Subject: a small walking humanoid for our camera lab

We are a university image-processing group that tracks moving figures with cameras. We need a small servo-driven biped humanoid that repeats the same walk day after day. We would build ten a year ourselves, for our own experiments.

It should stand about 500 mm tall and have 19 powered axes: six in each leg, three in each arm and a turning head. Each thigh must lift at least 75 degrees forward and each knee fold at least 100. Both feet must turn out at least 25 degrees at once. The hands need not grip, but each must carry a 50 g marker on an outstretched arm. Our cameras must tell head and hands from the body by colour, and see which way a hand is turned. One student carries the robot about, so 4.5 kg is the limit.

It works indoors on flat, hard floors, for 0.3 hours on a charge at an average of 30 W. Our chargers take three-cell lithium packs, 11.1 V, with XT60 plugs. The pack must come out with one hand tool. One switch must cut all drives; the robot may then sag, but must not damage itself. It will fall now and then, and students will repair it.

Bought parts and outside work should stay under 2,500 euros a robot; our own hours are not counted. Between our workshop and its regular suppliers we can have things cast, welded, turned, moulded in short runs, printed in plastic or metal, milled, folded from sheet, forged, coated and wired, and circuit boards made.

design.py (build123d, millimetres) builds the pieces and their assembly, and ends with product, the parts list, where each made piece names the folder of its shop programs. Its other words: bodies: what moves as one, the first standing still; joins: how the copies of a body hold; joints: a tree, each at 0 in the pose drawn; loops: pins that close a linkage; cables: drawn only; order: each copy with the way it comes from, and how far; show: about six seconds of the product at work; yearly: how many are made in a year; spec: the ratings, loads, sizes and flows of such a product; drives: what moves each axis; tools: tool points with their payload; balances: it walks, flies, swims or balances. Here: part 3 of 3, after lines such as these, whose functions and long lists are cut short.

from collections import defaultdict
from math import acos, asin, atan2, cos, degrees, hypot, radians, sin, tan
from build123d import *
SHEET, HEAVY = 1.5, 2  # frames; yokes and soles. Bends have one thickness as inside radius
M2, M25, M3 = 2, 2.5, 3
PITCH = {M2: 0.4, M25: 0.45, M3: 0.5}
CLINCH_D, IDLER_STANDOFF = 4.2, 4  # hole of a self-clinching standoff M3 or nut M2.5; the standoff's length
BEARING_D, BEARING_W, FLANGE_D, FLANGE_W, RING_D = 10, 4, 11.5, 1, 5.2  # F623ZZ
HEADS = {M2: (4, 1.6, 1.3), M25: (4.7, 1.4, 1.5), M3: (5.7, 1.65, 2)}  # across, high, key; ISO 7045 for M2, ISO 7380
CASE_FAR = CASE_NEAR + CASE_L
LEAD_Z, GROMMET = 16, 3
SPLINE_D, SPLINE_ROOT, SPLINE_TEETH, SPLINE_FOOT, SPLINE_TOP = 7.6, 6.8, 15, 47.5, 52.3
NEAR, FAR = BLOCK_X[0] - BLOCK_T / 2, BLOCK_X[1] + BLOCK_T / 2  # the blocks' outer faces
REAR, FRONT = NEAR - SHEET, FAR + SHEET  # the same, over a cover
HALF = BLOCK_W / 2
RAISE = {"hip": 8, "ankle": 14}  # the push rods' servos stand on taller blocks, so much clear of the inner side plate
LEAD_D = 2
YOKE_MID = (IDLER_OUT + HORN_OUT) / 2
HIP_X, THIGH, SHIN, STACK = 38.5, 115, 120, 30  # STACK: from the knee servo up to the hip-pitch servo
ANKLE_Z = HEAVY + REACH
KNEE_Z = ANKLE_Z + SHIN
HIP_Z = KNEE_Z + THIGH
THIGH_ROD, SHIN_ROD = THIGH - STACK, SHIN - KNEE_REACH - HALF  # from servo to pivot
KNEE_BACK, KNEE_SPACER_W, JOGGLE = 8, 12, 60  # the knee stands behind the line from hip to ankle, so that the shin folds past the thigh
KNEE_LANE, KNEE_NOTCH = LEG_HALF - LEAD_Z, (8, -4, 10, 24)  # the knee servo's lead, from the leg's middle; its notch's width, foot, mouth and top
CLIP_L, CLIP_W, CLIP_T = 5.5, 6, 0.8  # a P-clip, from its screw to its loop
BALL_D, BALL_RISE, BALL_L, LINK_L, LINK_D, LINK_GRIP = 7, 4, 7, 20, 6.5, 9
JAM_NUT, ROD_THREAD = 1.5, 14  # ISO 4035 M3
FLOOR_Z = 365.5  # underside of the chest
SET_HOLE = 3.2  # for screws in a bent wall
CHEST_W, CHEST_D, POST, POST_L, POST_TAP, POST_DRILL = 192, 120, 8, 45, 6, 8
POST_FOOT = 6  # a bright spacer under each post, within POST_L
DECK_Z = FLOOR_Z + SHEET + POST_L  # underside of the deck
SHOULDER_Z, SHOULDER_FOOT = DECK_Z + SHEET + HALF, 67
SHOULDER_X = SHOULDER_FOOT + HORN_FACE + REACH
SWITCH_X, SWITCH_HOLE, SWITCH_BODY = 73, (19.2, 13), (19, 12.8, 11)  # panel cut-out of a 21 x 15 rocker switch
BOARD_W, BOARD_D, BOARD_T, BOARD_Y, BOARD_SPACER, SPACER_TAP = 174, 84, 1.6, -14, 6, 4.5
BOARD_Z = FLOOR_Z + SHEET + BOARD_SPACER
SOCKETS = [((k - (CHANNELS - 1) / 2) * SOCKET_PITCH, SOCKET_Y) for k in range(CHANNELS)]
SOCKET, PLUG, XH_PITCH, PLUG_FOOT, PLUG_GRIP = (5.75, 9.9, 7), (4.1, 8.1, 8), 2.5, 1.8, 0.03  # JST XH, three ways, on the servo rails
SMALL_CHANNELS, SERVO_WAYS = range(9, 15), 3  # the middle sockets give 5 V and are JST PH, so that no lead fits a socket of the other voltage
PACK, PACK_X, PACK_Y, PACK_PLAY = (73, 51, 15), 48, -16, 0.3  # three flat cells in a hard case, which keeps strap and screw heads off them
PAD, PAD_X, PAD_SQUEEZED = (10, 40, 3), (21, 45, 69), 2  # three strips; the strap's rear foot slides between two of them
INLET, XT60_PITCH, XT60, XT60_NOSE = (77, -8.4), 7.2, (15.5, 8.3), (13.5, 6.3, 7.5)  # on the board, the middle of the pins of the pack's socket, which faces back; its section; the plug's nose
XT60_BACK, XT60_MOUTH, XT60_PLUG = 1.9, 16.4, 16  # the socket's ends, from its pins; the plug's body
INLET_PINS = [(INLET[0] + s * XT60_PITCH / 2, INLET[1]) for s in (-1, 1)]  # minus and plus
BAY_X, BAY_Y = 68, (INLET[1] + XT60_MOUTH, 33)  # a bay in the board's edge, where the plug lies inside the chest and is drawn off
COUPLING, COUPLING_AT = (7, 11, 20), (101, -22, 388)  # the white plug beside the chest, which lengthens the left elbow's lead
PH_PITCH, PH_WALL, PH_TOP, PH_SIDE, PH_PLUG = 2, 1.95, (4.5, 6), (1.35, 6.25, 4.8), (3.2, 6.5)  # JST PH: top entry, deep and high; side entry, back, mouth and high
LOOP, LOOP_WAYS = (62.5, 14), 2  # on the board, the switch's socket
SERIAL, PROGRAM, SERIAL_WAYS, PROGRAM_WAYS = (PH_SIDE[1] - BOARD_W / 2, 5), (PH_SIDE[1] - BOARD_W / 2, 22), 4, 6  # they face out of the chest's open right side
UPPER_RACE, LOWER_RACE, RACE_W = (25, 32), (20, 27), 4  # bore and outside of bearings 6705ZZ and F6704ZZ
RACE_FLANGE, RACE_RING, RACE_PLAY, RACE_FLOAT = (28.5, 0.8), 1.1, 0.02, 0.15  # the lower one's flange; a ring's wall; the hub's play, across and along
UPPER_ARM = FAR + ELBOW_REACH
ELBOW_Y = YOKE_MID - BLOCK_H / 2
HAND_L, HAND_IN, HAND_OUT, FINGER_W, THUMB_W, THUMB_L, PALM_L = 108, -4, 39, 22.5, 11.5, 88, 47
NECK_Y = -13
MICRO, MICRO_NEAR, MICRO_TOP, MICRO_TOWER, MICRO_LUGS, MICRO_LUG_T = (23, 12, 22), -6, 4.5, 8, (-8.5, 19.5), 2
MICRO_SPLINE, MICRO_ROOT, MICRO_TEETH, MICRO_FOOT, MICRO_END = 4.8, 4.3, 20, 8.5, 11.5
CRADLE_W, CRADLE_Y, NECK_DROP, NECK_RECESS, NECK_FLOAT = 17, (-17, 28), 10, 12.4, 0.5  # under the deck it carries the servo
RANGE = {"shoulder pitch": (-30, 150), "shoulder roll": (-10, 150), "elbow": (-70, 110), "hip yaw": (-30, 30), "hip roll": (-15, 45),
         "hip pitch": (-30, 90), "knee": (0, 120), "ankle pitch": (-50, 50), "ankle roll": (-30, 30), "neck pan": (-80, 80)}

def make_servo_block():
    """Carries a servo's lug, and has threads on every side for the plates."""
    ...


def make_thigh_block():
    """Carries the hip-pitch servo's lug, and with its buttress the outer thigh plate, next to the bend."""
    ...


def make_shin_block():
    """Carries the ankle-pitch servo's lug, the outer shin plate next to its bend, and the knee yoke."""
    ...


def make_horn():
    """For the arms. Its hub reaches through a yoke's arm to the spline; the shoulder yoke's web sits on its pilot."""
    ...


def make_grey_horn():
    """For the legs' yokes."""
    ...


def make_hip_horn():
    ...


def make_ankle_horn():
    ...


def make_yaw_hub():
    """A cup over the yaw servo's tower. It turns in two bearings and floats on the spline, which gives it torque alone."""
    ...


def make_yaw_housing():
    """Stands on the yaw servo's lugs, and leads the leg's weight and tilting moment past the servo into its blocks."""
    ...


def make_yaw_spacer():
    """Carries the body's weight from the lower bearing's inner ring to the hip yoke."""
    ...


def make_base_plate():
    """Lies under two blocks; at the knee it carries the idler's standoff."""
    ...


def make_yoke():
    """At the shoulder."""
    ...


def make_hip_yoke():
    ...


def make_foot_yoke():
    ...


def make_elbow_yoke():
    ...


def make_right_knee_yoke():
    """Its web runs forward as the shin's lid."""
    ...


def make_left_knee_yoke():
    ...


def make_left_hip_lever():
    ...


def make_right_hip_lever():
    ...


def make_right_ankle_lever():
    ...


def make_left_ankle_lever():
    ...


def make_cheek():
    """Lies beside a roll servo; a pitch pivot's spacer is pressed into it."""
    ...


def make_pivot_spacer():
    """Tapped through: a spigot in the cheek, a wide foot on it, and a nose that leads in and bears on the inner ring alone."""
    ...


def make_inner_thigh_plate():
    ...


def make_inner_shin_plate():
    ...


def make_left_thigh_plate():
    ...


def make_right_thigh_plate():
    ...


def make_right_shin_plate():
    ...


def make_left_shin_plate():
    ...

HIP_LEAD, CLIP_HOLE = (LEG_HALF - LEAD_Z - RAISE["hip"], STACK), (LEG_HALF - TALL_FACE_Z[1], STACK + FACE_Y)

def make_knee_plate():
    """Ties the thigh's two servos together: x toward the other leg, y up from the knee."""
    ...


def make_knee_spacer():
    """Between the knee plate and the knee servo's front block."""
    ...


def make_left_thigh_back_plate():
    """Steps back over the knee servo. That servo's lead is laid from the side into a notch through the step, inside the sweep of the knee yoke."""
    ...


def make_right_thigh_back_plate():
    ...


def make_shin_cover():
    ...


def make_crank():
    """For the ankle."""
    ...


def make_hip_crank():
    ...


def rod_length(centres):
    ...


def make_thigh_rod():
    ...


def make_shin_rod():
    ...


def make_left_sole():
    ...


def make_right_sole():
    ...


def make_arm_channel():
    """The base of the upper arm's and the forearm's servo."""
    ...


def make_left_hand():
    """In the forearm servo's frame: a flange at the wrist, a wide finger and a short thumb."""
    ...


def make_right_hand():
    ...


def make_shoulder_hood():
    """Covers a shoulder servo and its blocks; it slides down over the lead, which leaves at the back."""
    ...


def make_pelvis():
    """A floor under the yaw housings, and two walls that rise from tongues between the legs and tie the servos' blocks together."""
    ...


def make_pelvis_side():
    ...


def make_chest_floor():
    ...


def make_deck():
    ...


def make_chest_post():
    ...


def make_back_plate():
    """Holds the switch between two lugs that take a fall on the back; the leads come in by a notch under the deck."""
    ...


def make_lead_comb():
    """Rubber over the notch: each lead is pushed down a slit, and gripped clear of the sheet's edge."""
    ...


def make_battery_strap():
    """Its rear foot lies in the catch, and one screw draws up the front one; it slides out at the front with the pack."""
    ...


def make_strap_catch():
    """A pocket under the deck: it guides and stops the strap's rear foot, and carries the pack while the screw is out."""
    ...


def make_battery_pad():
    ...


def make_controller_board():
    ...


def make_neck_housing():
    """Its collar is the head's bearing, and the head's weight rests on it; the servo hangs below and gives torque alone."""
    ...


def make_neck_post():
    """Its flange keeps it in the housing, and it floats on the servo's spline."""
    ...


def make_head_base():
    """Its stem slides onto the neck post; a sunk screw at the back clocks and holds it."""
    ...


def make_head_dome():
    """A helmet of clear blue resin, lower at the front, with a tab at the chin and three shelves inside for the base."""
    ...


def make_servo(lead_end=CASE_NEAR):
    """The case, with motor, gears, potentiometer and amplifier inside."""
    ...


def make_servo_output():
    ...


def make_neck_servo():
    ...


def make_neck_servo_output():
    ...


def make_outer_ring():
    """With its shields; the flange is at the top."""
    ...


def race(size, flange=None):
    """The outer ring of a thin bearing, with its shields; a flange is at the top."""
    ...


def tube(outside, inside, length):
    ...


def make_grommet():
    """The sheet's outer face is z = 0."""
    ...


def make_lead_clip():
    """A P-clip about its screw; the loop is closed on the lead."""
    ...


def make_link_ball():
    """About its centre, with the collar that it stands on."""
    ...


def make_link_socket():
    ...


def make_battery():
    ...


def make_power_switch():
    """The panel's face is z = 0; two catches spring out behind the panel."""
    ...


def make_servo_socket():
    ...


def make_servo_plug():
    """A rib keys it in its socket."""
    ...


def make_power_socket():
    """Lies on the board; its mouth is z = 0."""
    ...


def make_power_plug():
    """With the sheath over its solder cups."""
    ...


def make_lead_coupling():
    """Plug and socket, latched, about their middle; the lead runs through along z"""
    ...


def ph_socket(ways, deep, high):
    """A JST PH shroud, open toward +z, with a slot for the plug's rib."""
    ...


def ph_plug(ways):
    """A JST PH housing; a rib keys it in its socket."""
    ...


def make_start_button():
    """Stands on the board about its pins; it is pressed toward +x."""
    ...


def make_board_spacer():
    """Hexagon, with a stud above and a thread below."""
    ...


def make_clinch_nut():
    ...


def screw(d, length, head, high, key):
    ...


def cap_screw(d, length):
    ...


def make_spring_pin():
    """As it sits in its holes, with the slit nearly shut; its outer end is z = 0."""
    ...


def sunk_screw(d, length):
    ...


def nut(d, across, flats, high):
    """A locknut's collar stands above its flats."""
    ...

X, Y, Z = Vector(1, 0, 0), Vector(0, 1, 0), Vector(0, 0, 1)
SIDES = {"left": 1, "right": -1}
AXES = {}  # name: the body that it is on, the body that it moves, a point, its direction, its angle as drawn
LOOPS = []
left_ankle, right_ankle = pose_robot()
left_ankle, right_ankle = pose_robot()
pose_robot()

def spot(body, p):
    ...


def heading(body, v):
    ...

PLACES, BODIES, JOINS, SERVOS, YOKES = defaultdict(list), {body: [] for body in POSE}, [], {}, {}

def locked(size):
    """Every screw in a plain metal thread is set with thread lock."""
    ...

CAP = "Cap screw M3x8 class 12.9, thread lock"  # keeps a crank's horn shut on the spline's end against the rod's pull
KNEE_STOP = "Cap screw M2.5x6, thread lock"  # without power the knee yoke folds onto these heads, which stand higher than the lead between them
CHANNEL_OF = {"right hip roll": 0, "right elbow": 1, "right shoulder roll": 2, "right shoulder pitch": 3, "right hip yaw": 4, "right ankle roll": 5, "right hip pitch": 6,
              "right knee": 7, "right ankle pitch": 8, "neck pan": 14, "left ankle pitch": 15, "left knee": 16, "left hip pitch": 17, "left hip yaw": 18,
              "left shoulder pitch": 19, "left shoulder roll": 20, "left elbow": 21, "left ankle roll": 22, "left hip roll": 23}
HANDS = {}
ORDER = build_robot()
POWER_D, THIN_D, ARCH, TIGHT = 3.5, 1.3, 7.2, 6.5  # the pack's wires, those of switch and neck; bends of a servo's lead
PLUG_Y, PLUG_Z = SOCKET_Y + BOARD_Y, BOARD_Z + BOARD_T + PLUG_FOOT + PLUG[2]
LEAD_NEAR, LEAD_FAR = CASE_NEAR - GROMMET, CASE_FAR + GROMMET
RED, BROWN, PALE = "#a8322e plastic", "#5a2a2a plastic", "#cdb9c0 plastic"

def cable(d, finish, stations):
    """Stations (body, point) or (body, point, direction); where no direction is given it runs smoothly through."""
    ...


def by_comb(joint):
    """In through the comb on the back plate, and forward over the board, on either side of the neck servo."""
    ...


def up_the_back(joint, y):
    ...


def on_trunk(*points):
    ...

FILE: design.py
def leg_leads(side):
    s = SIDES[side]
    hip, thigh, shin, ankle = (f"{side} {b}" for b in ("hip", "thigh", "shin", "ankle"))
    at = lambda body, out, y, z, *along: (body, (s * (HIP_X + out), y, z), *along)
    off, roll_y, swing = KNEE_LANE, YOKE_MID - LEAD_Z, 30 if s < 0 else 12
    hip_out, ankle_out = (RAISE[name] - off for name in ("hip", "ankle"))
    rise = lambda joint, k: on_trunk((2 + 4 * k if s < 0 else 24 - 4 * k, 70 + 4 * k, 282), (s * (14 - 5.5 * k) - 2, 92 + 2 * k, 338)) + up_the_back(f"{side} {joint}", 84 + k)
    sag = lambda body, out, y, z: [at(body, out, y, z, Y), at(body, out, y + 9, z, Y), at(body, out - 1, y + 18, z - 14, -Z), at(body, out - 2, y + 27, z - 25, Y),
                                   at(body, out - 4, y + 36, z - 14, Z)]  # what the hip draws out when it bends
    # The thigh's two leads climb its back plate, out of the knee's crease, and keep their slack in a loop above it
    hip_y, hip_z, knee_y, clip_y, clip_z = 3 - LEAD_NEAR, KNEE_Z + STACK, KNEE_BACK - LEAD_NEAR + TIGHT, CLIP_T + LEAD_D / 2 - REAR, KNEE_Z + CLIP_HOLE[1]
    flat_y = LEAD_D / 2 + 0.1 - REAR  # the knee's lies on the plate where the knee yoke folds over it
    yield PALE, [at(thigh, hip_out, -LEAD_NEAR, hip_z, Y), at(thigh, hip_out, hip_y, hip_z, Y), at(thigh, hip_out, hip_y + TIGHT, hip_z + TIGHT, Z), at(thigh, hip_out - 5, 38, 214),
                 at(thigh, -swing + 4, 62, 212), at(thigh, -swing, 88, 226), *rise("hip pitch", 0)]
    yield RED, [at(thigh, off, knee_y - TIGHT, KNEE_Z, Y), at(thigh, off, knee_y, KNEE_Z + TIGHT, Z), at(thigh, off, knee_y, KNEE_Z + 12.5, Z),
                at(thigh, off, (knee_y + flat_y) / 2, KNEE_Z + 18.5, Z - 2 * Y), at(thigh, off, flat_y, KNEE_Z + 24.5, Z), at(thigh, off + 0.7, flat_y, hip_z, Z),
                *[at(thigh, -CLIP_L - CLIP_HOLE[0], clip_y, clip_z + k * CLIP_W / 2, Z) for k in (-1, 1)], at(thigh, 6, 38, 220), at(thigh, -swing / 2, 64, 208),
                at(thigh, -swing, 94, 222), *rise("knee", 1)]
    yield PALE, [*sag(shin, ankle_out, -LEAD_NEAR, ANKLE_Z + SHIN_ROD), at(shin, -8, 58, 145), at(thigh, -swing - 3, 65, 200), *rise("ankle pitch", 2)]
    yield RED, [("trunk", (s * HIP_X, LEAD_FAR, FLOOR_Z - LEAD_Z), Y), ("trunk", (s * HIP_X, 56, FLOOR_Z - LEAD_Z), Y), *up_the_back(f"{side} hip yaw", 80)]
    start = [at(hip, 0, roll_y, HIP_Z - LEAD_NEAR, Z), at(hip, 0, roll_y, HIP_Z + 20, Z), at(hip, 7.5, roll_y, HIP_Z + 27.5, s * X)]
    if s < 0:
        yield PALE, [*start, at(hip, 26, 2, HIP_Z + 25), *on_trunk((-88, -8, 318), (-107, -16, 348), (-112, -8, 382), (-108, 30, 400), (-100, 68, 402), (-66, 84, 400)), *by_comb("right hip roll")]
    else:
        yield BROWN, [*start, at(hip, 28, 0, HIP_Z + 20), *on_trunk((84, -6, 302), (84, 4, 330), (104, 24, 352), (100, 66, 360), (68, 86, 378)), *by_comb("left hip roll")]
    start = [at(ankle, 0, roll_y, ANKLE_Z + LEAD_NEAR, -Z), at(ankle, 0, roll_y, ANKLE_Z - 20, -Z), at(ankle, 7.5, roll_y, ANKLE_Z - 27.5, s * X), at(ankle, 32, 2, 20)]
    if s < 0:
        yield BROWN, [*start, at(shin, 60, -4, 40), at(shin, 70, 0, 76), at(shin, 66, 12, 118), at(shin, 60, 42, 146), at(thigh, 26, 66, 188), at(thigh, -24, 74, 220),
                      *on_trunk((-4, 82, 284), (-18, 96, 338)), *up_the_back("right ankle roll", 86)]
    else:
        yield RED, [*start, at(shin, 56, -4, 28), at(shin, 65, 0, 42), at(shin, 64, 28, 62), at(shin, 48, 54, 110), at(thigh, 60, 34, 175), at(thigh, 62, 6, 208),
                    at(thigh, 54, 20, 244), at(thigh, 42, 58, 272), ("trunk", (48, 88, 326)), *up_the_back("left ankle roll", 86)]


def arm_leads(side):
    s, upper, fore = SIDES[side], f"{side} upper arm", f"{side} forearm"
    at = lambda body, out, y, z, *along: (body, (s * (SHOULDER_X + out), y, SHOULDER_Z + z), *along)
    hood, roll_y, elbow_x = s * (SHOULDER_FOOT + LEAD_Z), YOKE_MID - LEAD_Z, LEAD_Z - YOKE_MID
    pitch = [("trunk", (hood, LEAD_FAR, SHOULDER_Z), Y), ("trunk", (hood, 54, SHOULDER_Z), Y)]
    roll = [at(upper, 0, roll_y, -LEAD_NEAR, Z), at(upper, 0, roll_y, 23, Z)]
    elbow = [at(fore, elbow_x, ELBOW_Y, -UPPER_ARM - LEAD_NEAR, Z), at(fore, elbow_x, ELBOW_Y, 22 - UPPER_ARM, Z)]
    if s < 0:
        yield RED, pitch + on_trunk((-90, 63, 438), (-97, 50, 449), (-98, 10, 448), (-82, -4, 448), (-62, 10, 444), (-44, 44, 426), (-33, 77, 414)) + by_comb("right shoulder pitch")
        yield BROWN, roll + on_trunk((-122, 16, 462), (-88, 28, 467), (-54, 42, 452), (-50, 70, 432), (-41, 83, 410)) + by_comb("right shoulder roll")
        yield BROWN, elbow + on_trunk((-160, 28, 346), (-110, 54, 330), (-86, 74, 356), (-85, 78, 386), (-74, 80, 398), (-63, 80, 387), (-62, 82, 369), (-52, 82, 358), (-42, 82, 368)) + up_the_back("right elbow", 82)
    else:
        yield PALE, pitch + on_trunk((62, 78, 424), (33, 81, 408)) + by_comb("left shoulder pitch")
        yield RED, [*roll, at(upper, -4, 26, 34), *on_trunk((128, 48, 430), (122, 34, 384), (120, 30, 336), (112, 17, 330), (108, 4, 342), (114, 8, 378), (108, 44, 402), (96, 76, 408), (50, 90, 404)),
                    *by_comb("left shoulder roll")]
        yield RED, [*elbow, at(upper, -2, 22, -63), at(upper, 20, 38, -46), at(upper, 16, 42, -24), *on_trunk((142, 38, 400), (126, 14, 402), (127, -12, 386), (121, -36, 374), (109, -46, 381)),
                    *[("trunk", Vector(COUPLING_AT) + Y * k * COUPLING[2] / 2, Y) for k in (-1, 1)], *on_trunk((103, 44, 380), (94, 78, 376), (54, 93, 390)), *by_comb("left elbow")]


def power_leads():
    """The pack's pair turns down behind it to its plug, inside the chest and out of the arm's reach; the switch's thin pair goes to its own."""
    pack_y, pack_z, tag_y, tag_z = PACK_Y + PACK[1] / 2, DECK_Z - PAD_SQUEEZED - PACK[2] / 2, CHEST_D / 2 + SHEET - SWITCH_BODY[2] - 6, FLOOR_Z + SHEET + POST_L / 2
    top = BOARD_Z + BOARD_T
    for finish, (x, y) in zip(("black plastic", RED), INLET_PINS):
        end = Vector(x, y + BOARD_Y + XT60_MOUTH + XT60_PLUG, top + XT60[1] / 2)
        middle, bend = Vector(x, end.Y, (pack_z + end.Z) / 2), (pack_z - end.Z) / 2
        turn = [("trunk", middle + (Y * sin(a) + Z * cos(a)) * bend, Y * cos(a) - Z * sin(a)) for a in map(radians, range(30, 181, 30))]
        yield POWER_D, finish, [("trunk", (x, pack_y, pack_z), Y), *turn]
    for s in (1, -1):
        pole, lane = (LOOP[0], LOOP[1] + BOARD_Y + s * PH_PITCH / 2, top + PLUG_FOOT + PH_PLUG[1]), BAY_X + s
        yield THIN_D, RED, [("trunk", (SWITCH_X + 3.5 * s, tag_y, tag_z), -Y), *[("trunk", (lane, y, tag_z + 0.5), -Y) for y in (28, 14)],
                            ("trunk", (LOOP[0] + 1.5 + s, pole[1] + TIGHT - 1, pole[2] + TIGHT)), ("trunk", pole, -Z)]

def neck_leads():
    """Ground, supply and pulse of the neck servo, which stay inside the chest."""
    x, top = SOCKETS[CHANNEL_OF["neck pan"]][0], BOARD_Z + BOARD_T + PLUG_FOOT + PH_PLUG[1]
    for k, finish in ((-1, "black plastic"), (0, RED), (1, PALE)):
        start = Vector(0, NECK_Y + MICRO_NEAR + MICRO[0], DECK_Z - NECK_DROP - 14 + k * THIN_D)
        yield THIN_D, finish, [("trunk", start, Y), ("trunk", start + (TIGHT, TIGHT, -1), X), ("trunk", start + (2 * TIGHT, 0, -2), -Y),
                                 ("trunk", (x, PLUG_Y + ARCH, top + ARCH + k * THIN_D), -Y), ("trunk", (x, PLUG_Y - k * PH_PITCH, top), -Z)]


CABLES = [*(cable(LEAD_D, *lead) for side in SIDES for lead in (*leg_leads(side), *arm_leads(side))), *(cable(*lead) for lead in (*neck_leads(), *power_leads()))]

if __name__ == "__main__":
    def copies(name, piece):
        return [at * piece for at in PLACES[name]]

    case, output, base_plate, tapping = make_servo(), make_servo_output(), make_base_plate(), screw(2.2, 6.5, 4.2, 1.8, 1.3)
    assembly = Compound(children=[
        *copies("Chest floor", make_chest_floor()),  # Chest floor
        *copies("Deck", make_deck()),  # Deck
        *copies("Chest post", make_chest_post()),  # Chest post
        *copies("Back plate", make_back_plate()),  # Back plate
        *copies("Lead comb", make_lead_comb()),  # Lead comb
        *copies("Pelvis", make_pelvis()),  # Pelvis
        *copies("Pelvis side", make_pelvis_side()),  # Pelvis side
        *copies("Yaw hub", make_yaw_hub()),  # Yaw hub
        *copies("Yaw housing", make_yaw_housing()),  # Yaw housing
        *copies("Yaw spacer", make_yaw_spacer()),  # Yaw spacer
        *copies("Controller board", make_controller_board()),  # Controller board
        *copies("Battery strap", make_battery_strap()),  # Battery strap
        *copies("Strap catch", make_strap_catch()),  # Strap catch
        *copies("Battery pad", make_battery_pad()),  # Battery pad
        *copies("Neck housing", make_neck_housing()),  # Neck housing
        *copies("Neck post", make_neck_post()),  # Neck post
        *copies("Head base", make_head_base()),  # Head base
        *copies("Head dome", make_head_dome()),  # Head dome
        *copies("Servo block", make_servo_block()),  # Servo block
        *copies("Thigh block", make_thigh_block()),  # Thigh block
        *copies("Shin block", make_shin_block()),  # Shin block
        *copies("Horn", make_horn()),  # Horn
        *copies("Grey horn", make_grey_horn()),  # Grey horn
        *copies("Hip horn", make_hip_horn()),  # Hip horn
        *copies("Ankle horn", make_ankle_horn()),  # Ankle horn
        *copies("Shoulder hood", make_shoulder_hood()),  # Shoulder hood
        *copies("Shoulder plate", base_plate),  # Shoulder plate
        *copies("Shoulder yoke", make_yoke()),  # Shoulder yoke
        *copies("Arm channel", make_arm_channel()),  # Arm channel
        *copies("Elbow yoke", make_elbow_yoke()),  # Elbow yoke
        *copies("Left hand", make_left_hand()),  # Left hand
        *copies("Right hand", make_right_hand()),  # Right hand
        *copies("Hip yoke", make_hip_yoke()),  # Hip yoke
        *copies("Left hip lever", make_left_hip_lever()),  # Left hip lever
        *copies("Right hip lever", make_right_hip_lever()),  # Right hip lever
        *copies("Left ankle lever", make_left_ankle_lever()),  # Left ankle lever
        *copies("Right ankle lever", make_right_ankle_lever()),  # Right ankle lever
        *copies("Pivot spacer", make_pivot_spacer()),  # Pivot spacer
        *copies("Cheek", make_cheek()),  # Cheek
        *copies("Inner thigh plate", make_inner_thigh_plate()),  # Inner thigh plate
        *copies("Left thigh plate", make_left_thigh_plate()),  # Left thigh plate
        *copies("Right thigh plate", make_right_thigh_plate()),  # Right thigh plate
        *copies("Base plate", base_plate),  # Base plate
        *copies("Knee plate", make_knee_plate()),  # Knee plate
        *copies("Knee spacer", make_knee_spacer()),  # Knee spacer
        *copies("Left thigh back plate", make_left_thigh_back_plate()),  # Left thigh back plate
        *copies("Right thigh back plate", make_right_thigh_back_plate()),  # Right thigh back plate
        *copies("Left knee yoke", make_left_knee_yoke()),  # Left knee yoke
        *copies("Right knee yoke", make_right_knee_yoke()),  # Right knee yoke
        *copies("Inner shin plate", make_inner_shin_plate()),  # Inner shin plate
        *copies("Left shin plate", make_left_shin_plate()),  # Left shin plate
        *copies("Right shin plate", make_right_shin_plate()),  # Right shin plate
        *copies("Shin cover", make_shin_cover()),  # Shin cover
        *copies("Crank", make_crank()),  # Crank
        *copies("Hip crank", make_hip_crank()),  # Hip crank
        *copies("Thigh rod", make_thigh_rod()),  # Thigh rod
        *copies("Shin rod", make_shin_rod()),  # Shin rod
        *copies("Foot yoke", make_foot_yoke()),  # Foot yoke
        *copies("Left sole", make_left_sole()),  # Left sole
        *copies("Right sole", make_right_sole()),  # Right sole
        *copies("Leg servo", case),  # Leg servo
        *copies("Leg servo output", output),  # Leg servo output
        *copies("Arm servo", case),  # Arm servo
        *copies("Arm servo output", output),  # Arm servo output
        *copies("Trunk servo", make_servo(CASE_FAR)),  # Trunk servo
        *copies("Trunk servo output", output),  # Trunk servo output
        *copies("Neck servo", make_neck_servo()),  # Neck servo
        *copies("Neck servo output", make_neck_servo_output()),  # Neck servo output
        *copies("Bearing outer ring", make_outer_ring()),  # Bearing outer ring
        *copies("Bearing inner ring", tube(RING_D, M3, BEARING_W)),  # Bearing inner ring
        *copies("Upper yaw bearing outer ring", race(UPPER_RACE)),  # Upper yaw bearing outer ring
        *copies("Upper yaw bearing inner ring", tube(UPPER_RACE[0] + 2 * RACE_RING, UPPER_RACE[0], RACE_W)),  # Upper yaw bearing inner ring
        *copies("Lower yaw bearing outer ring", race(LOWER_RACE, RACE_FLANGE)),  # Lower yaw bearing outer ring
        *copies("Lower yaw bearing inner ring", tube(LOWER_RACE[0] + 2 * RACE_RING, LOWER_RACE[0], RACE_W)),  # Lower yaw bearing inner ring
        *copies("Link socket", make_link_socket()),  # Link socket
        *copies("Link ball", make_link_ball()),  # Link ball
        *copies("Grommet", make_grommet()),  # Grommet
        *copies("Lead clip", make_lead_clip()),  # Lead clip
        *copies("Battery", make_battery()),  # Battery
        *copies("Power switch", make_power_switch()),  # Power switch
        *copies("Servo socket", make_servo_socket()),  # Servo socket
        *copies("Servo plug", make_servo_plug()),  # Servo plug
        *copies("Small servo socket", ph_socket(SERVO_WAYS, *PH_TOP)),  # Small servo socket
        *copies("Small servo plug", ph_plug(SERVO_WAYS)),  # Small servo plug
        *copies("Power socket", make_power_socket()),  # Power socket
        *copies("Power plug", make_power_plug()),  # Power plug
        *copies("Switch socket", ph_socket(LOOP_WAYS, *PH_TOP)),  # Switch socket
        *copies("Switch plug", ph_plug(LOOP_WAYS)),  # Switch plug
        *copies("Serial socket", ph_socket(SERIAL_WAYS, PH_SIDE[2], sum(PH_SIDE[:2]))),  # Serial socket
        *copies("Programming socket", ph_socket(PROGRAM_WAYS, PH_SIDE[2], sum(PH_SIDE[:2]))),  # Programming socket
        *copies("Start button", make_start_button()),  # Start button
        *copies("Board spacer", make_board_spacer()),  # Board spacer
        *copies("Post spacer", tube(POST, SET_HOLE, POST_FOOT)),  # Post spacer
        *copies("Lead coupling", make_lead_coupling()),  # Lead coupling
        *copies("Standoff M3x4", tube(CLINCH_D, M3, IDLER_STANDOFF)),  # Standoff M3x4
        *copies("Clinch nut M2.5", make_clinch_nut()),  # Clinch nut M2.5
        *copies(locked("M3x5"), screw(M3, 5, *HEADS[M3])),  # Screw M3x5, thread lock
        *copies(locked("M3x6"), screw(M3, 6, *HEADS[M3])),  # Screw M3x6, thread lock
        *copies(locked("M3x8"), screw(M3, 8, *HEADS[M3])),  # Screw M3x8, thread lock
        *copies(locked("M3x10"), screw(M3, 10, *HEADS[M3])),  # Screw M3x10, thread lock
        *copies(locked("M3x12"), screw(M3, 12, *HEADS[M3])),  # Screw M3x12, thread lock
        *copies(locked("M3x25"), screw(M3, 25, *HEADS[M3])),  # Screw M3x25, thread lock
        *copies(locked("M2.5x5"), screw(M25, 5, *HEADS[M25])),  # Screw M2.5x5, thread lock
        *copies(locked("M2.5x6"), screw(M25, 6, *HEADS[M25])),  # Screw M2.5x6, thread lock
        *copies(locked("M2.5x14"), screw(M25, 14, *HEADS[M25])),  # Screw M2.5x14, thread lock
        *copies(locked("M2x5"), screw(M2, 5, *HEADS[M2])),  # Screw M2x5, thread lock
        *copies("Screw M3x16", screw(M3, 16, *HEADS[M3])),  # Screw M3x16
        *copies(CAP, cap_screw(M3, 8)),  # Cap screw M3x8 class 12.9, thread lock
        *copies(KNEE_STOP, cap_screw(M25, 6)),  # Cap screw M2.5x6, thread lock
        *copies("Spring pin", make_spring_pin()),  # Spring pin
        *copies("Dome screw", tapping),  # Dome screw
        *copies("Tapping screw", tapping),  # Tapping screw
        *copies("Neck screw", sunk_screw(M2, 8)),  # Neck screw
        *copies("Sole screw, thread lock", sunk_screw(M2, 2 * HEAVY)),  # Sole screw, thread lock
        *copies("Lever screw, thread lock", sunk_screw(M3, 8)),  # Lever screw, thread lock
        *copies("Locknut M3", nut(M3, 5.5, 2.4, 4)),  # Locknut M3
        *copies("Jam nut M3", nut(M3, 5.5, JAM_NUT, JAM_NUT)),  # Jam nut M3
    ])

# ================================================================ the product
BRIGHT, GREY, DARK, GOLD = "aluminium", "#5f6b6c anodised aluminium", "#1c1f1e anodised aluminium", "#c9b765 anodised aluminium"
SHEET_PIECES = {
    BRIGHT: ["Shoulder hood", "Shoulder plate", "Shoulder yoke", "Arm channel", "Elbow yoke", "Battery strap", "Crank", "Hip crank"],
    GREY: ["Deck", "Pelvis", "Pelvis side", "Hip yoke", "Left hip lever", "Right hip lever", "Left ankle lever", "Right ankle lever", "Cheek", "Inner thigh plate",
           "Left thigh plate", "Right thigh plate", "Base plate", "Knee plate", "Left thigh back plate", "Right thigh back plate", "Left knee yoke", "Right knee yoke",
           "Inner shin plate", "Left shin plate", "Right shin plate", "Shin cover", "Foot yoke", "Left sole", "Right sole"],
    DARK: ["Chest floor", "Back plate"], GOLD: ["Left hand", "Right hand"]}
SHARED = {"Shoulder yoke": "yoke", "Shoulder plate": "base_plate"}
PACK_VOLTS, SMALL_VOLTS = 11.1, 5
SERVO_KINDS = {
    "Leg servo": ("large RC servo 56 x 27 x 47, coreless motor, steel gears, two ball bearings, potentiometer, motor off without pulses, 11.1 V, 3.2 N m, 2.7 A stalled", 3.2, 375, 86, PACK_VOLTS, 2.7),
    "Arm servo": ("large RC servo 56 x 27 x 47, potentiometer, 11.1 V, 0.8 N m, 0.7 A stalled", 0.8, 330, 70, PACK_VOLTS, 0.7),
    "Trunk servo": ("large RC servo 56 x 27 x 47, lead at the motor end, potentiometer, 11.1 V, 0.8 N m, 0.7 A stalled", 0.8, 330, 70, PACK_VOLTS, 0.7),
    "Neck servo": ("micro RC servo 23 x 12 x 26, potentiometer, 5 V, 0.2 N m, 0.6 A stalled", 0.2, 500, 11, SMALL_VOLTS, 0.6)}


def made(name, material, finish, **more):
    return {name: {"folder": SHARED.get(name, name.lower().replace(" ", "_")), "material": material, "finish": finish, **more}}


def thread(male, d, start, end):
    return {"male": male, "d": d, "pitch": PITCH[d], "from": list(start), "to": list(end)}


def servo_pieces(kind):
    name, _, _, grams, *_ = SERVO_KINDS[kind]
    d, top, deep = (M2, MICRO_END, 6) if kind == "Neck servo" else (M3, SPLINE_TOP, 9)
    finish, metal = ("steel", "case-hardening steel 16MnCr5") if kind == "Leg servo" else ("brass", "brass C360")
    return {kind: {"bought": name, "finish": "black plastic", "material": "PA6-GF30", "grams": grams},
            f"{kind} output": {"bought": name, "finish": finish, "material": metal, "grams": 1 if d == M2 else 4, "threads": [thread(False, d, (0, 0, top), (0, 0, top - deep))]}}


def bearing_pieces(kind, name, outer, inner):
    return {f"{kind} {ring} ring": {"bought": name, "finish": "steel", "material": "bearing steel 100Cr6", "grams": grams} for ring, grams in (("outer", outer), ("inner", inner))}


def servo_of(joint):
    return SERVO_KINDS[SERVOS[joint][0].rpartition("-")[0]]


def rod_threads(centres):
    length = rod_length(centres)
    return [thread(True, M3, (0, 0, 0), (0, 0, ROD_THREAD)), thread(True, M3, (0, 0, length), (0, 0, length - ROD_THREAD))]


def kind_of(joint):
    return joint.removeprefix("left ").removeprefix("right ")


def joint(name):
    on, moves, at, axis, angle = AXES[name]
    limits = {"range": [round(v - angle, 2) for v in RANGE[kind_of(name)]]} if kind_of(name) in RANGE else {}
    return {"name": name, "type": "hinge", "on": on, "moves": moves, "at": spot(on, at), "axis": heading(on, axis), **limits}


def drive(name):
    _, stall, speed, *_ = servo_of(name)
    return {"joint": name, "by": SERVOS[name], "rated": round(0.6 * stall, 2), "peak": stall, "speed": speed, "brake": False}


def move(seconds, neck, **angles):
    goal = {f"{side} {name.replace('_', ' ')}": pair[k] for name, pair in angles.items() for k, side in enumerate(SIDES)} | {"neck pan": neck}
    return {"move": {name: round(value - AXES[name][4], 2) for name, value in goal.items()}, "seconds": seconds}


product = {
    "name": "Servo biped humanoid robot",
    "yearly": 10,
    "pieces": {
        **{k: v for finish, names in SHEET_PIECES.items() for name in names for k, v in made(name, "aluminium 5052-H32", finish).items()},
        **made("Servo block", "aluminium 6061-T6", BRIGHT), **made("Horn", "aluminium 6061-T6", BRIGHT), **made("Yaw hub", "aluminium 6061-T6", BRIGHT),
        **made("Grey horn", "aluminium 6061-T6", "#78858a anodised aluminium"), **made("Neck post", "aluminium 6061-T6", BRIGHT), **made("Chest post", "aluminium 6061-T6", DARK),
        **made("Thigh block", "aluminium 6061-T6", DARK), **made("Shin block", "aluminium 6061-T6", DARK),
        **made("Hip horn", "aluminium 6061-T6", BRIGHT), **made("Ankle horn", "aluminium 6061-T6", BRIGHT),
        **made("Pivot spacer", "aluminium 6061-T6", BRIGHT), **made("Knee spacer", "aluminium 6061-T6", GREY), **made("Lead comb", "rubber", "black rubber"),
        **made("Yaw housing", "aluminium 6061-T6", DARK), **made("Yaw spacer", "aluminium 6061-T6", BRIGHT), **made("Head base", "acetal (POM)", "black plastic"),
        **made("Neck housing", "PA12", "black plastic"), **made("Strap catch", "PA12", "black plastic"),
        **made("Head dome", "resin", "#1478d2 plastic"),  # the resin is tinted and lets light through
        **made("Battery pad", "foam", "black foam"), **made("Controller board", "FR4", "#12351f plastic"),
        **made("Thigh rod", "stainless steel 304", "stainless steel", threads=rod_threads(THIGH_ROD)),
        **made("Shin rod", "stainless steel 304", "stainless steel", threads=rod_threads(SHIN_ROD)),
        **{k: v for kind in SERVO_KINDS for k, v in servo_pieces(kind).items()},
        **bearing_pieces("Bearing", "flanged ball bearing F623ZZ 3x10x4", 1.4, 0.45),
        **bearing_pieces("Upper yaw bearing", "ball bearing 6705ZZ 25x32x4", 4.3, 2.7),
        **bearing_pieces("Lower yaw bearing", "flanged ball bearing F6704ZZ 20x27x4", 4.1, 2.2),
        "Link socket": {"bought": "ball link M3 with bored ball", "finish": "black plastic", "material": "PA6", "grams": 0.7,
                        "threads": [thread(False, M3, (LINK_L, 0, 0), (LINK_L - LINK_GRIP - 3, 0, 0))]},
        "Link ball": {"bought": "ball link M3 with bored ball", "finish": "steel", "material": "stainless steel 303", "grams": 1.4},
        "Grommet": {"bought": "split rubber grommet for a hole of 11 in sheet of 1.5", "finish": "black rubber", "material": "rubber", "grams": 0.4},
        "Lead clip": {"bought": "nylon P-clip for a lead of 2", "finish": "black plastic", "material": "PA6", "grams": 0.1},
        "Battery": {"bought": "LiPo battery pack in a hard case, 3 cells, 11.1 V 1 Ah, 45 A, with protection board, balancer and thermistor",
                    "finish": "#9fd23a plastic", "material": "ABS", "grams": 125},  # the material is its case's
        "Power switch": {"bought": "rocker switch 21 x 15, snap-in, 16 A", "finish": "black plastic", "material": "PA6", "grams": 5},
        "Servo socket": {"bought": "socket JST B3B-XH-A, 3 A", "finish": "#b9b5ac plastic", "material": "PA6", "grams": 0.3},
        "Servo plug": {"bought": "keyed plug JST XHP-3, 3 A", "finish": "#55504c plastic", "material": "PA6", "grams": 0.3},
        "Small servo socket": {"bought": "socket JST B3B-PH-K, 2 A", "finish": "#b9b5ac plastic", "material": "PA6", "grams": 0.2},
        "Small servo plug": {"bought": "keyed plug JST PHR-3, 2 A", "finish": "#55504c plastic", "material": "PA6", "grams": 0.2},
        "Power socket": {"bought": "keyed socket XT60PW-M, 45 A", "finish": "#c9a227 plastic", "material": "PA6", "grams": 4},
        "Power plug": {"bought": "keyed plug XT60H-F, 45 A", "finish": "#e6e3da plastic", "material": "PA6", "grams": 4.5},
        **{name: {"bought": f"keyed {kind}, 2 A", "finish": "#e6e3da plastic", "material": "PA6", "grams": 0.3}
           for name, kind in {"Switch socket": "socket JST B2B-PH-K", "Switch plug": "plug JST PHR-2", "Serial socket": "socket JST S4B-PH-K", "Programming socket": "socket JST S6B-PH-K"}.items()},
        "Start button": {"bought": "angled tactile push button 6 x 6, 50 mA", "finish": "black plastic", "material": "PA6", "grams": 0.5},
        "Board spacer": {"bought": "hexagon spacer M3 x 6, male and female", "finish": "brass", "material": "brass C360", "grams": 1.4,
                         "threads": [thread(False, M3, (0, 0, 0), (0, 0, SPACER_TAP)), thread(True, M3, (0, 0, 2 * BOARD_SPACER), (0, 0, BOARD_SPACER))]},
        "Post spacer": {"bought": "round spacer 8 x 3.2 x 6", "finish": BRIGHT, "material": "aluminium 6061-T6", "grams": 0.7},
        "Lead coupling": {"bought": "keyed wire-to-wire plug and socket JST XA, three ways, 3 A", "finish": "#e6e3da plastic", "material": "PA6", "grams": 0.9},
        "Standoff M3x4": {"bought": "STANDOFF M3x4"}, "Clinch nut M2.5": {"bought": "CLINCH M2.5"},
        **{locked(size): {"bought": f"ISO7380 {size}", "finish": "zinc steel"} for size in ("M3x5", "M3x6", "M3x8", "M3x10", "M3x12", "M3x25", "M2.5x5", "M2.5x6", "M2.5x14")},
        locked("M2x5"): {"bought": "ISO7045 M2x5", "finish": "zinc steel"}, "Neck screw": {"bought": "ISO10642 M2x8", "finish": "zinc steel"},
        "Screw M3x16": {"bought": "ISO7380 M3x16", "finish": "zinc steel"}, "Dome screw": {"bought": "TAPPING 2.2x6.5"}, "Tapping screw": {"bought": "TAPPING 2.2x6.5"},
        "Sole screw, thread lock": {"bought": "ISO10642 M2x4", "finish": "zinc steel"}, "Lever screw, thread lock": {"bought": "ISO10642 M3x8", "finish": "zinc steel"},
        CAP: {"bought": "ISO4762 M3x8", "finish": "blackened steel"}, KNEE_STOP: {"bought": "ISO4762 M2.5x6", "finish": "blackened steel"},
        "Spring pin": {"bought": "slotted spring pin ISO 8752 2 x 5", "finish": "blackened steel", "material": "spring steel", "grams": 0.08},
        "Locknut M3": {"bought": "ISO10511 M3"}, "Jam nut M3": {"bought": "ISO4035 M3"},
    },
    "bodies": BODIES,
    "joins": JOINS,
    "joints": [joint(name) for name in AXES],
    "loops": [{"between": [rod, lever], "at": spot(lever, at), "axis": heading(lever, X)} for rod, lever, at in LOOPS],
    # Hip pitch and ankle pitch are driven through their parallelograms, 1 to 1. Servos are sold by stall torque; 0.6 of it stands as rated
    "drives": [drive(name) for name in AXES if name in SERVOS],
    "tools": [{"on": HANDS[side], "at": spot(f"{side} forearm", (s * (SHOULDER_X - YOKE_MID + HAND_IN + FINGER_W / 2), ELBOW_Y + HALF - SHEET, SHOULDER_Z - UPPER_ARM - FAR - PALM_L)),
               "payload_kg": 0.05} for side, s in SIDES.items()],
    "balances": True,
    # Supply: the pack, 11.1 V and 45 A, on leads of 2.5 mm2 to the board's XT60 inlet. With all 19 servos stalled the robot draws 33 A; its leads and plug lie inside the chest, and it is unplugged through the open left side to be charged.
    # Left and right servo rail: 11.1 V, 16.3 A each at stall (five leg servos of 2.7 A, four others of 0.7 A), each through its own 20 A fuse and power MOSFET to nine sockets (JST XH, 3 A).
    #   Each of these sockets has a resettable fuse for 16 V, 3 A for a leg servo and 1.1 A for the others, which guards plug and lead.
    # Overload: each leg servo's current passes a 10 milliohm shunt, whose amplifier gives 0.5 V an ampere to a 12-way converter; the controller reads all ten 100 times a second.
    #   Over 2.2 A for 1 s (blocked) it stops that servo's pulses, and the motor goes dead. Over 1.1 A r.m.s. in 30 s (5 W) it lights the lamp, squats, and stops the pulses of both legs.
    # Stop: the power switch holds the gates of both MOSFETs on, with 0.2 mA through its own small plug; off, or with that plug out, every drive is cut. There are no brakes and no fans.
    # Small rail: 5 V, 1 A, from the right rail through a diode and a step-down converter, to the six middle sockets (JST PH, 2 A); the neck servo takes 0.6 A at stall.
    #   Its plug mates with no socket of 11.1 V, and no other servo's plug with one of 5 V.
    # Logic rail: 3.3 V, 30 mA, from the small rail through a low-drop regulator; it holds down to a pack of 7.5 V, and the pack gives 9.6 V at 33 A.
    # Each of the 19 servos holds its own motor, amplifier and potentiometer; one three-wire lead (ground, supply, pulse) runs to the socket in CHANNEL_OF.
    # The left rail's voltage reaches an analogue input through a divider and works the warning lamp.
    # Motions are loaded and trimmed through the serial socket and started by the button; both face out of the chest's open right side, with the programming socket.
    "cables": CABLES,
    "order": ORDER,
    "show": [
        move(1.2, hip_yaw=(27, 25), hip_roll=(16, -11), hip_pitch=(21, 35), knee=(10, 63), ankle_pitch=(-5, 40), ankle_roll=(26, -12),
             shoulder_pitch=(10, 10), shoulder_roll=(8, 90), elbow=(10, 10), neck=-35),
        move(0.7, hip_yaw=(14, 25), hip_roll=(8, -12), hip_pitch=(59, 32), knee=(73, 51), ankle_pitch=(23, 30), ankle_roll=(16, -13),
             shoulder_pitch=(-10, 20), neck=-10),
        move(0.7, hip_yaw=(7, 26), hip_roll=(9, -10), hip_pitch=(30, 32), knee=(15, 53), ankle_pitch=(-5, 32), ankle_roll=(16, -12),
             shoulder_pitch=(-20, 30), shoulder_roll=(10, 70), elbow=(20, 30), neck=20),
        move(1.1, hip_yaw=(5, 28), hip_roll=(-3, 10), hip_pitch=(30, 3), knee=(54, 15), ankle_pitch=(29, 14), ankle_roll=(-8, 18),
             shoulder_pitch=(10, 10), shoulder_roll=(80, 10), elbow=(10, 10), neck=50),
        move(0.7, hip_yaw=(5, 13), hip_roll=(-4, 6), hip_pitch=(27, 48), knee=(46, 83), ankle_pitch=(25, 39), ankle_roll=(-10, 13),
             shoulder_pitch=(20, -10), shoulder_roll=(90, 8), neck=20),
        move(0.7, hip_yaw=(5, 5), hip_roll=(-3, 5), hip_pitch=(25, 11), knee=(43, 15), ankle_pitch=(24, 8), ankle_roll=(-8, 12),
             shoulder_pitch=(30, -20), shoulder_roll=(70, 10), elbow=(30, 20), neck=-10),
        move(1, hip_roll=(1.5, 1.5), hip_pitch=(13, 13), knee=(20, 20), ankle_pitch=(9, 9), ankle_roll=(1.5, 1.5),
             shoulder_pitch=(80, 80), shoulder_roll=(10, 10), elbow=(60, 60), neck=0),
    ],
    "spec": {"grams": 3300, "volts": PACK_VOLTS, "watts": 30, "run_hours": 0.3},
}
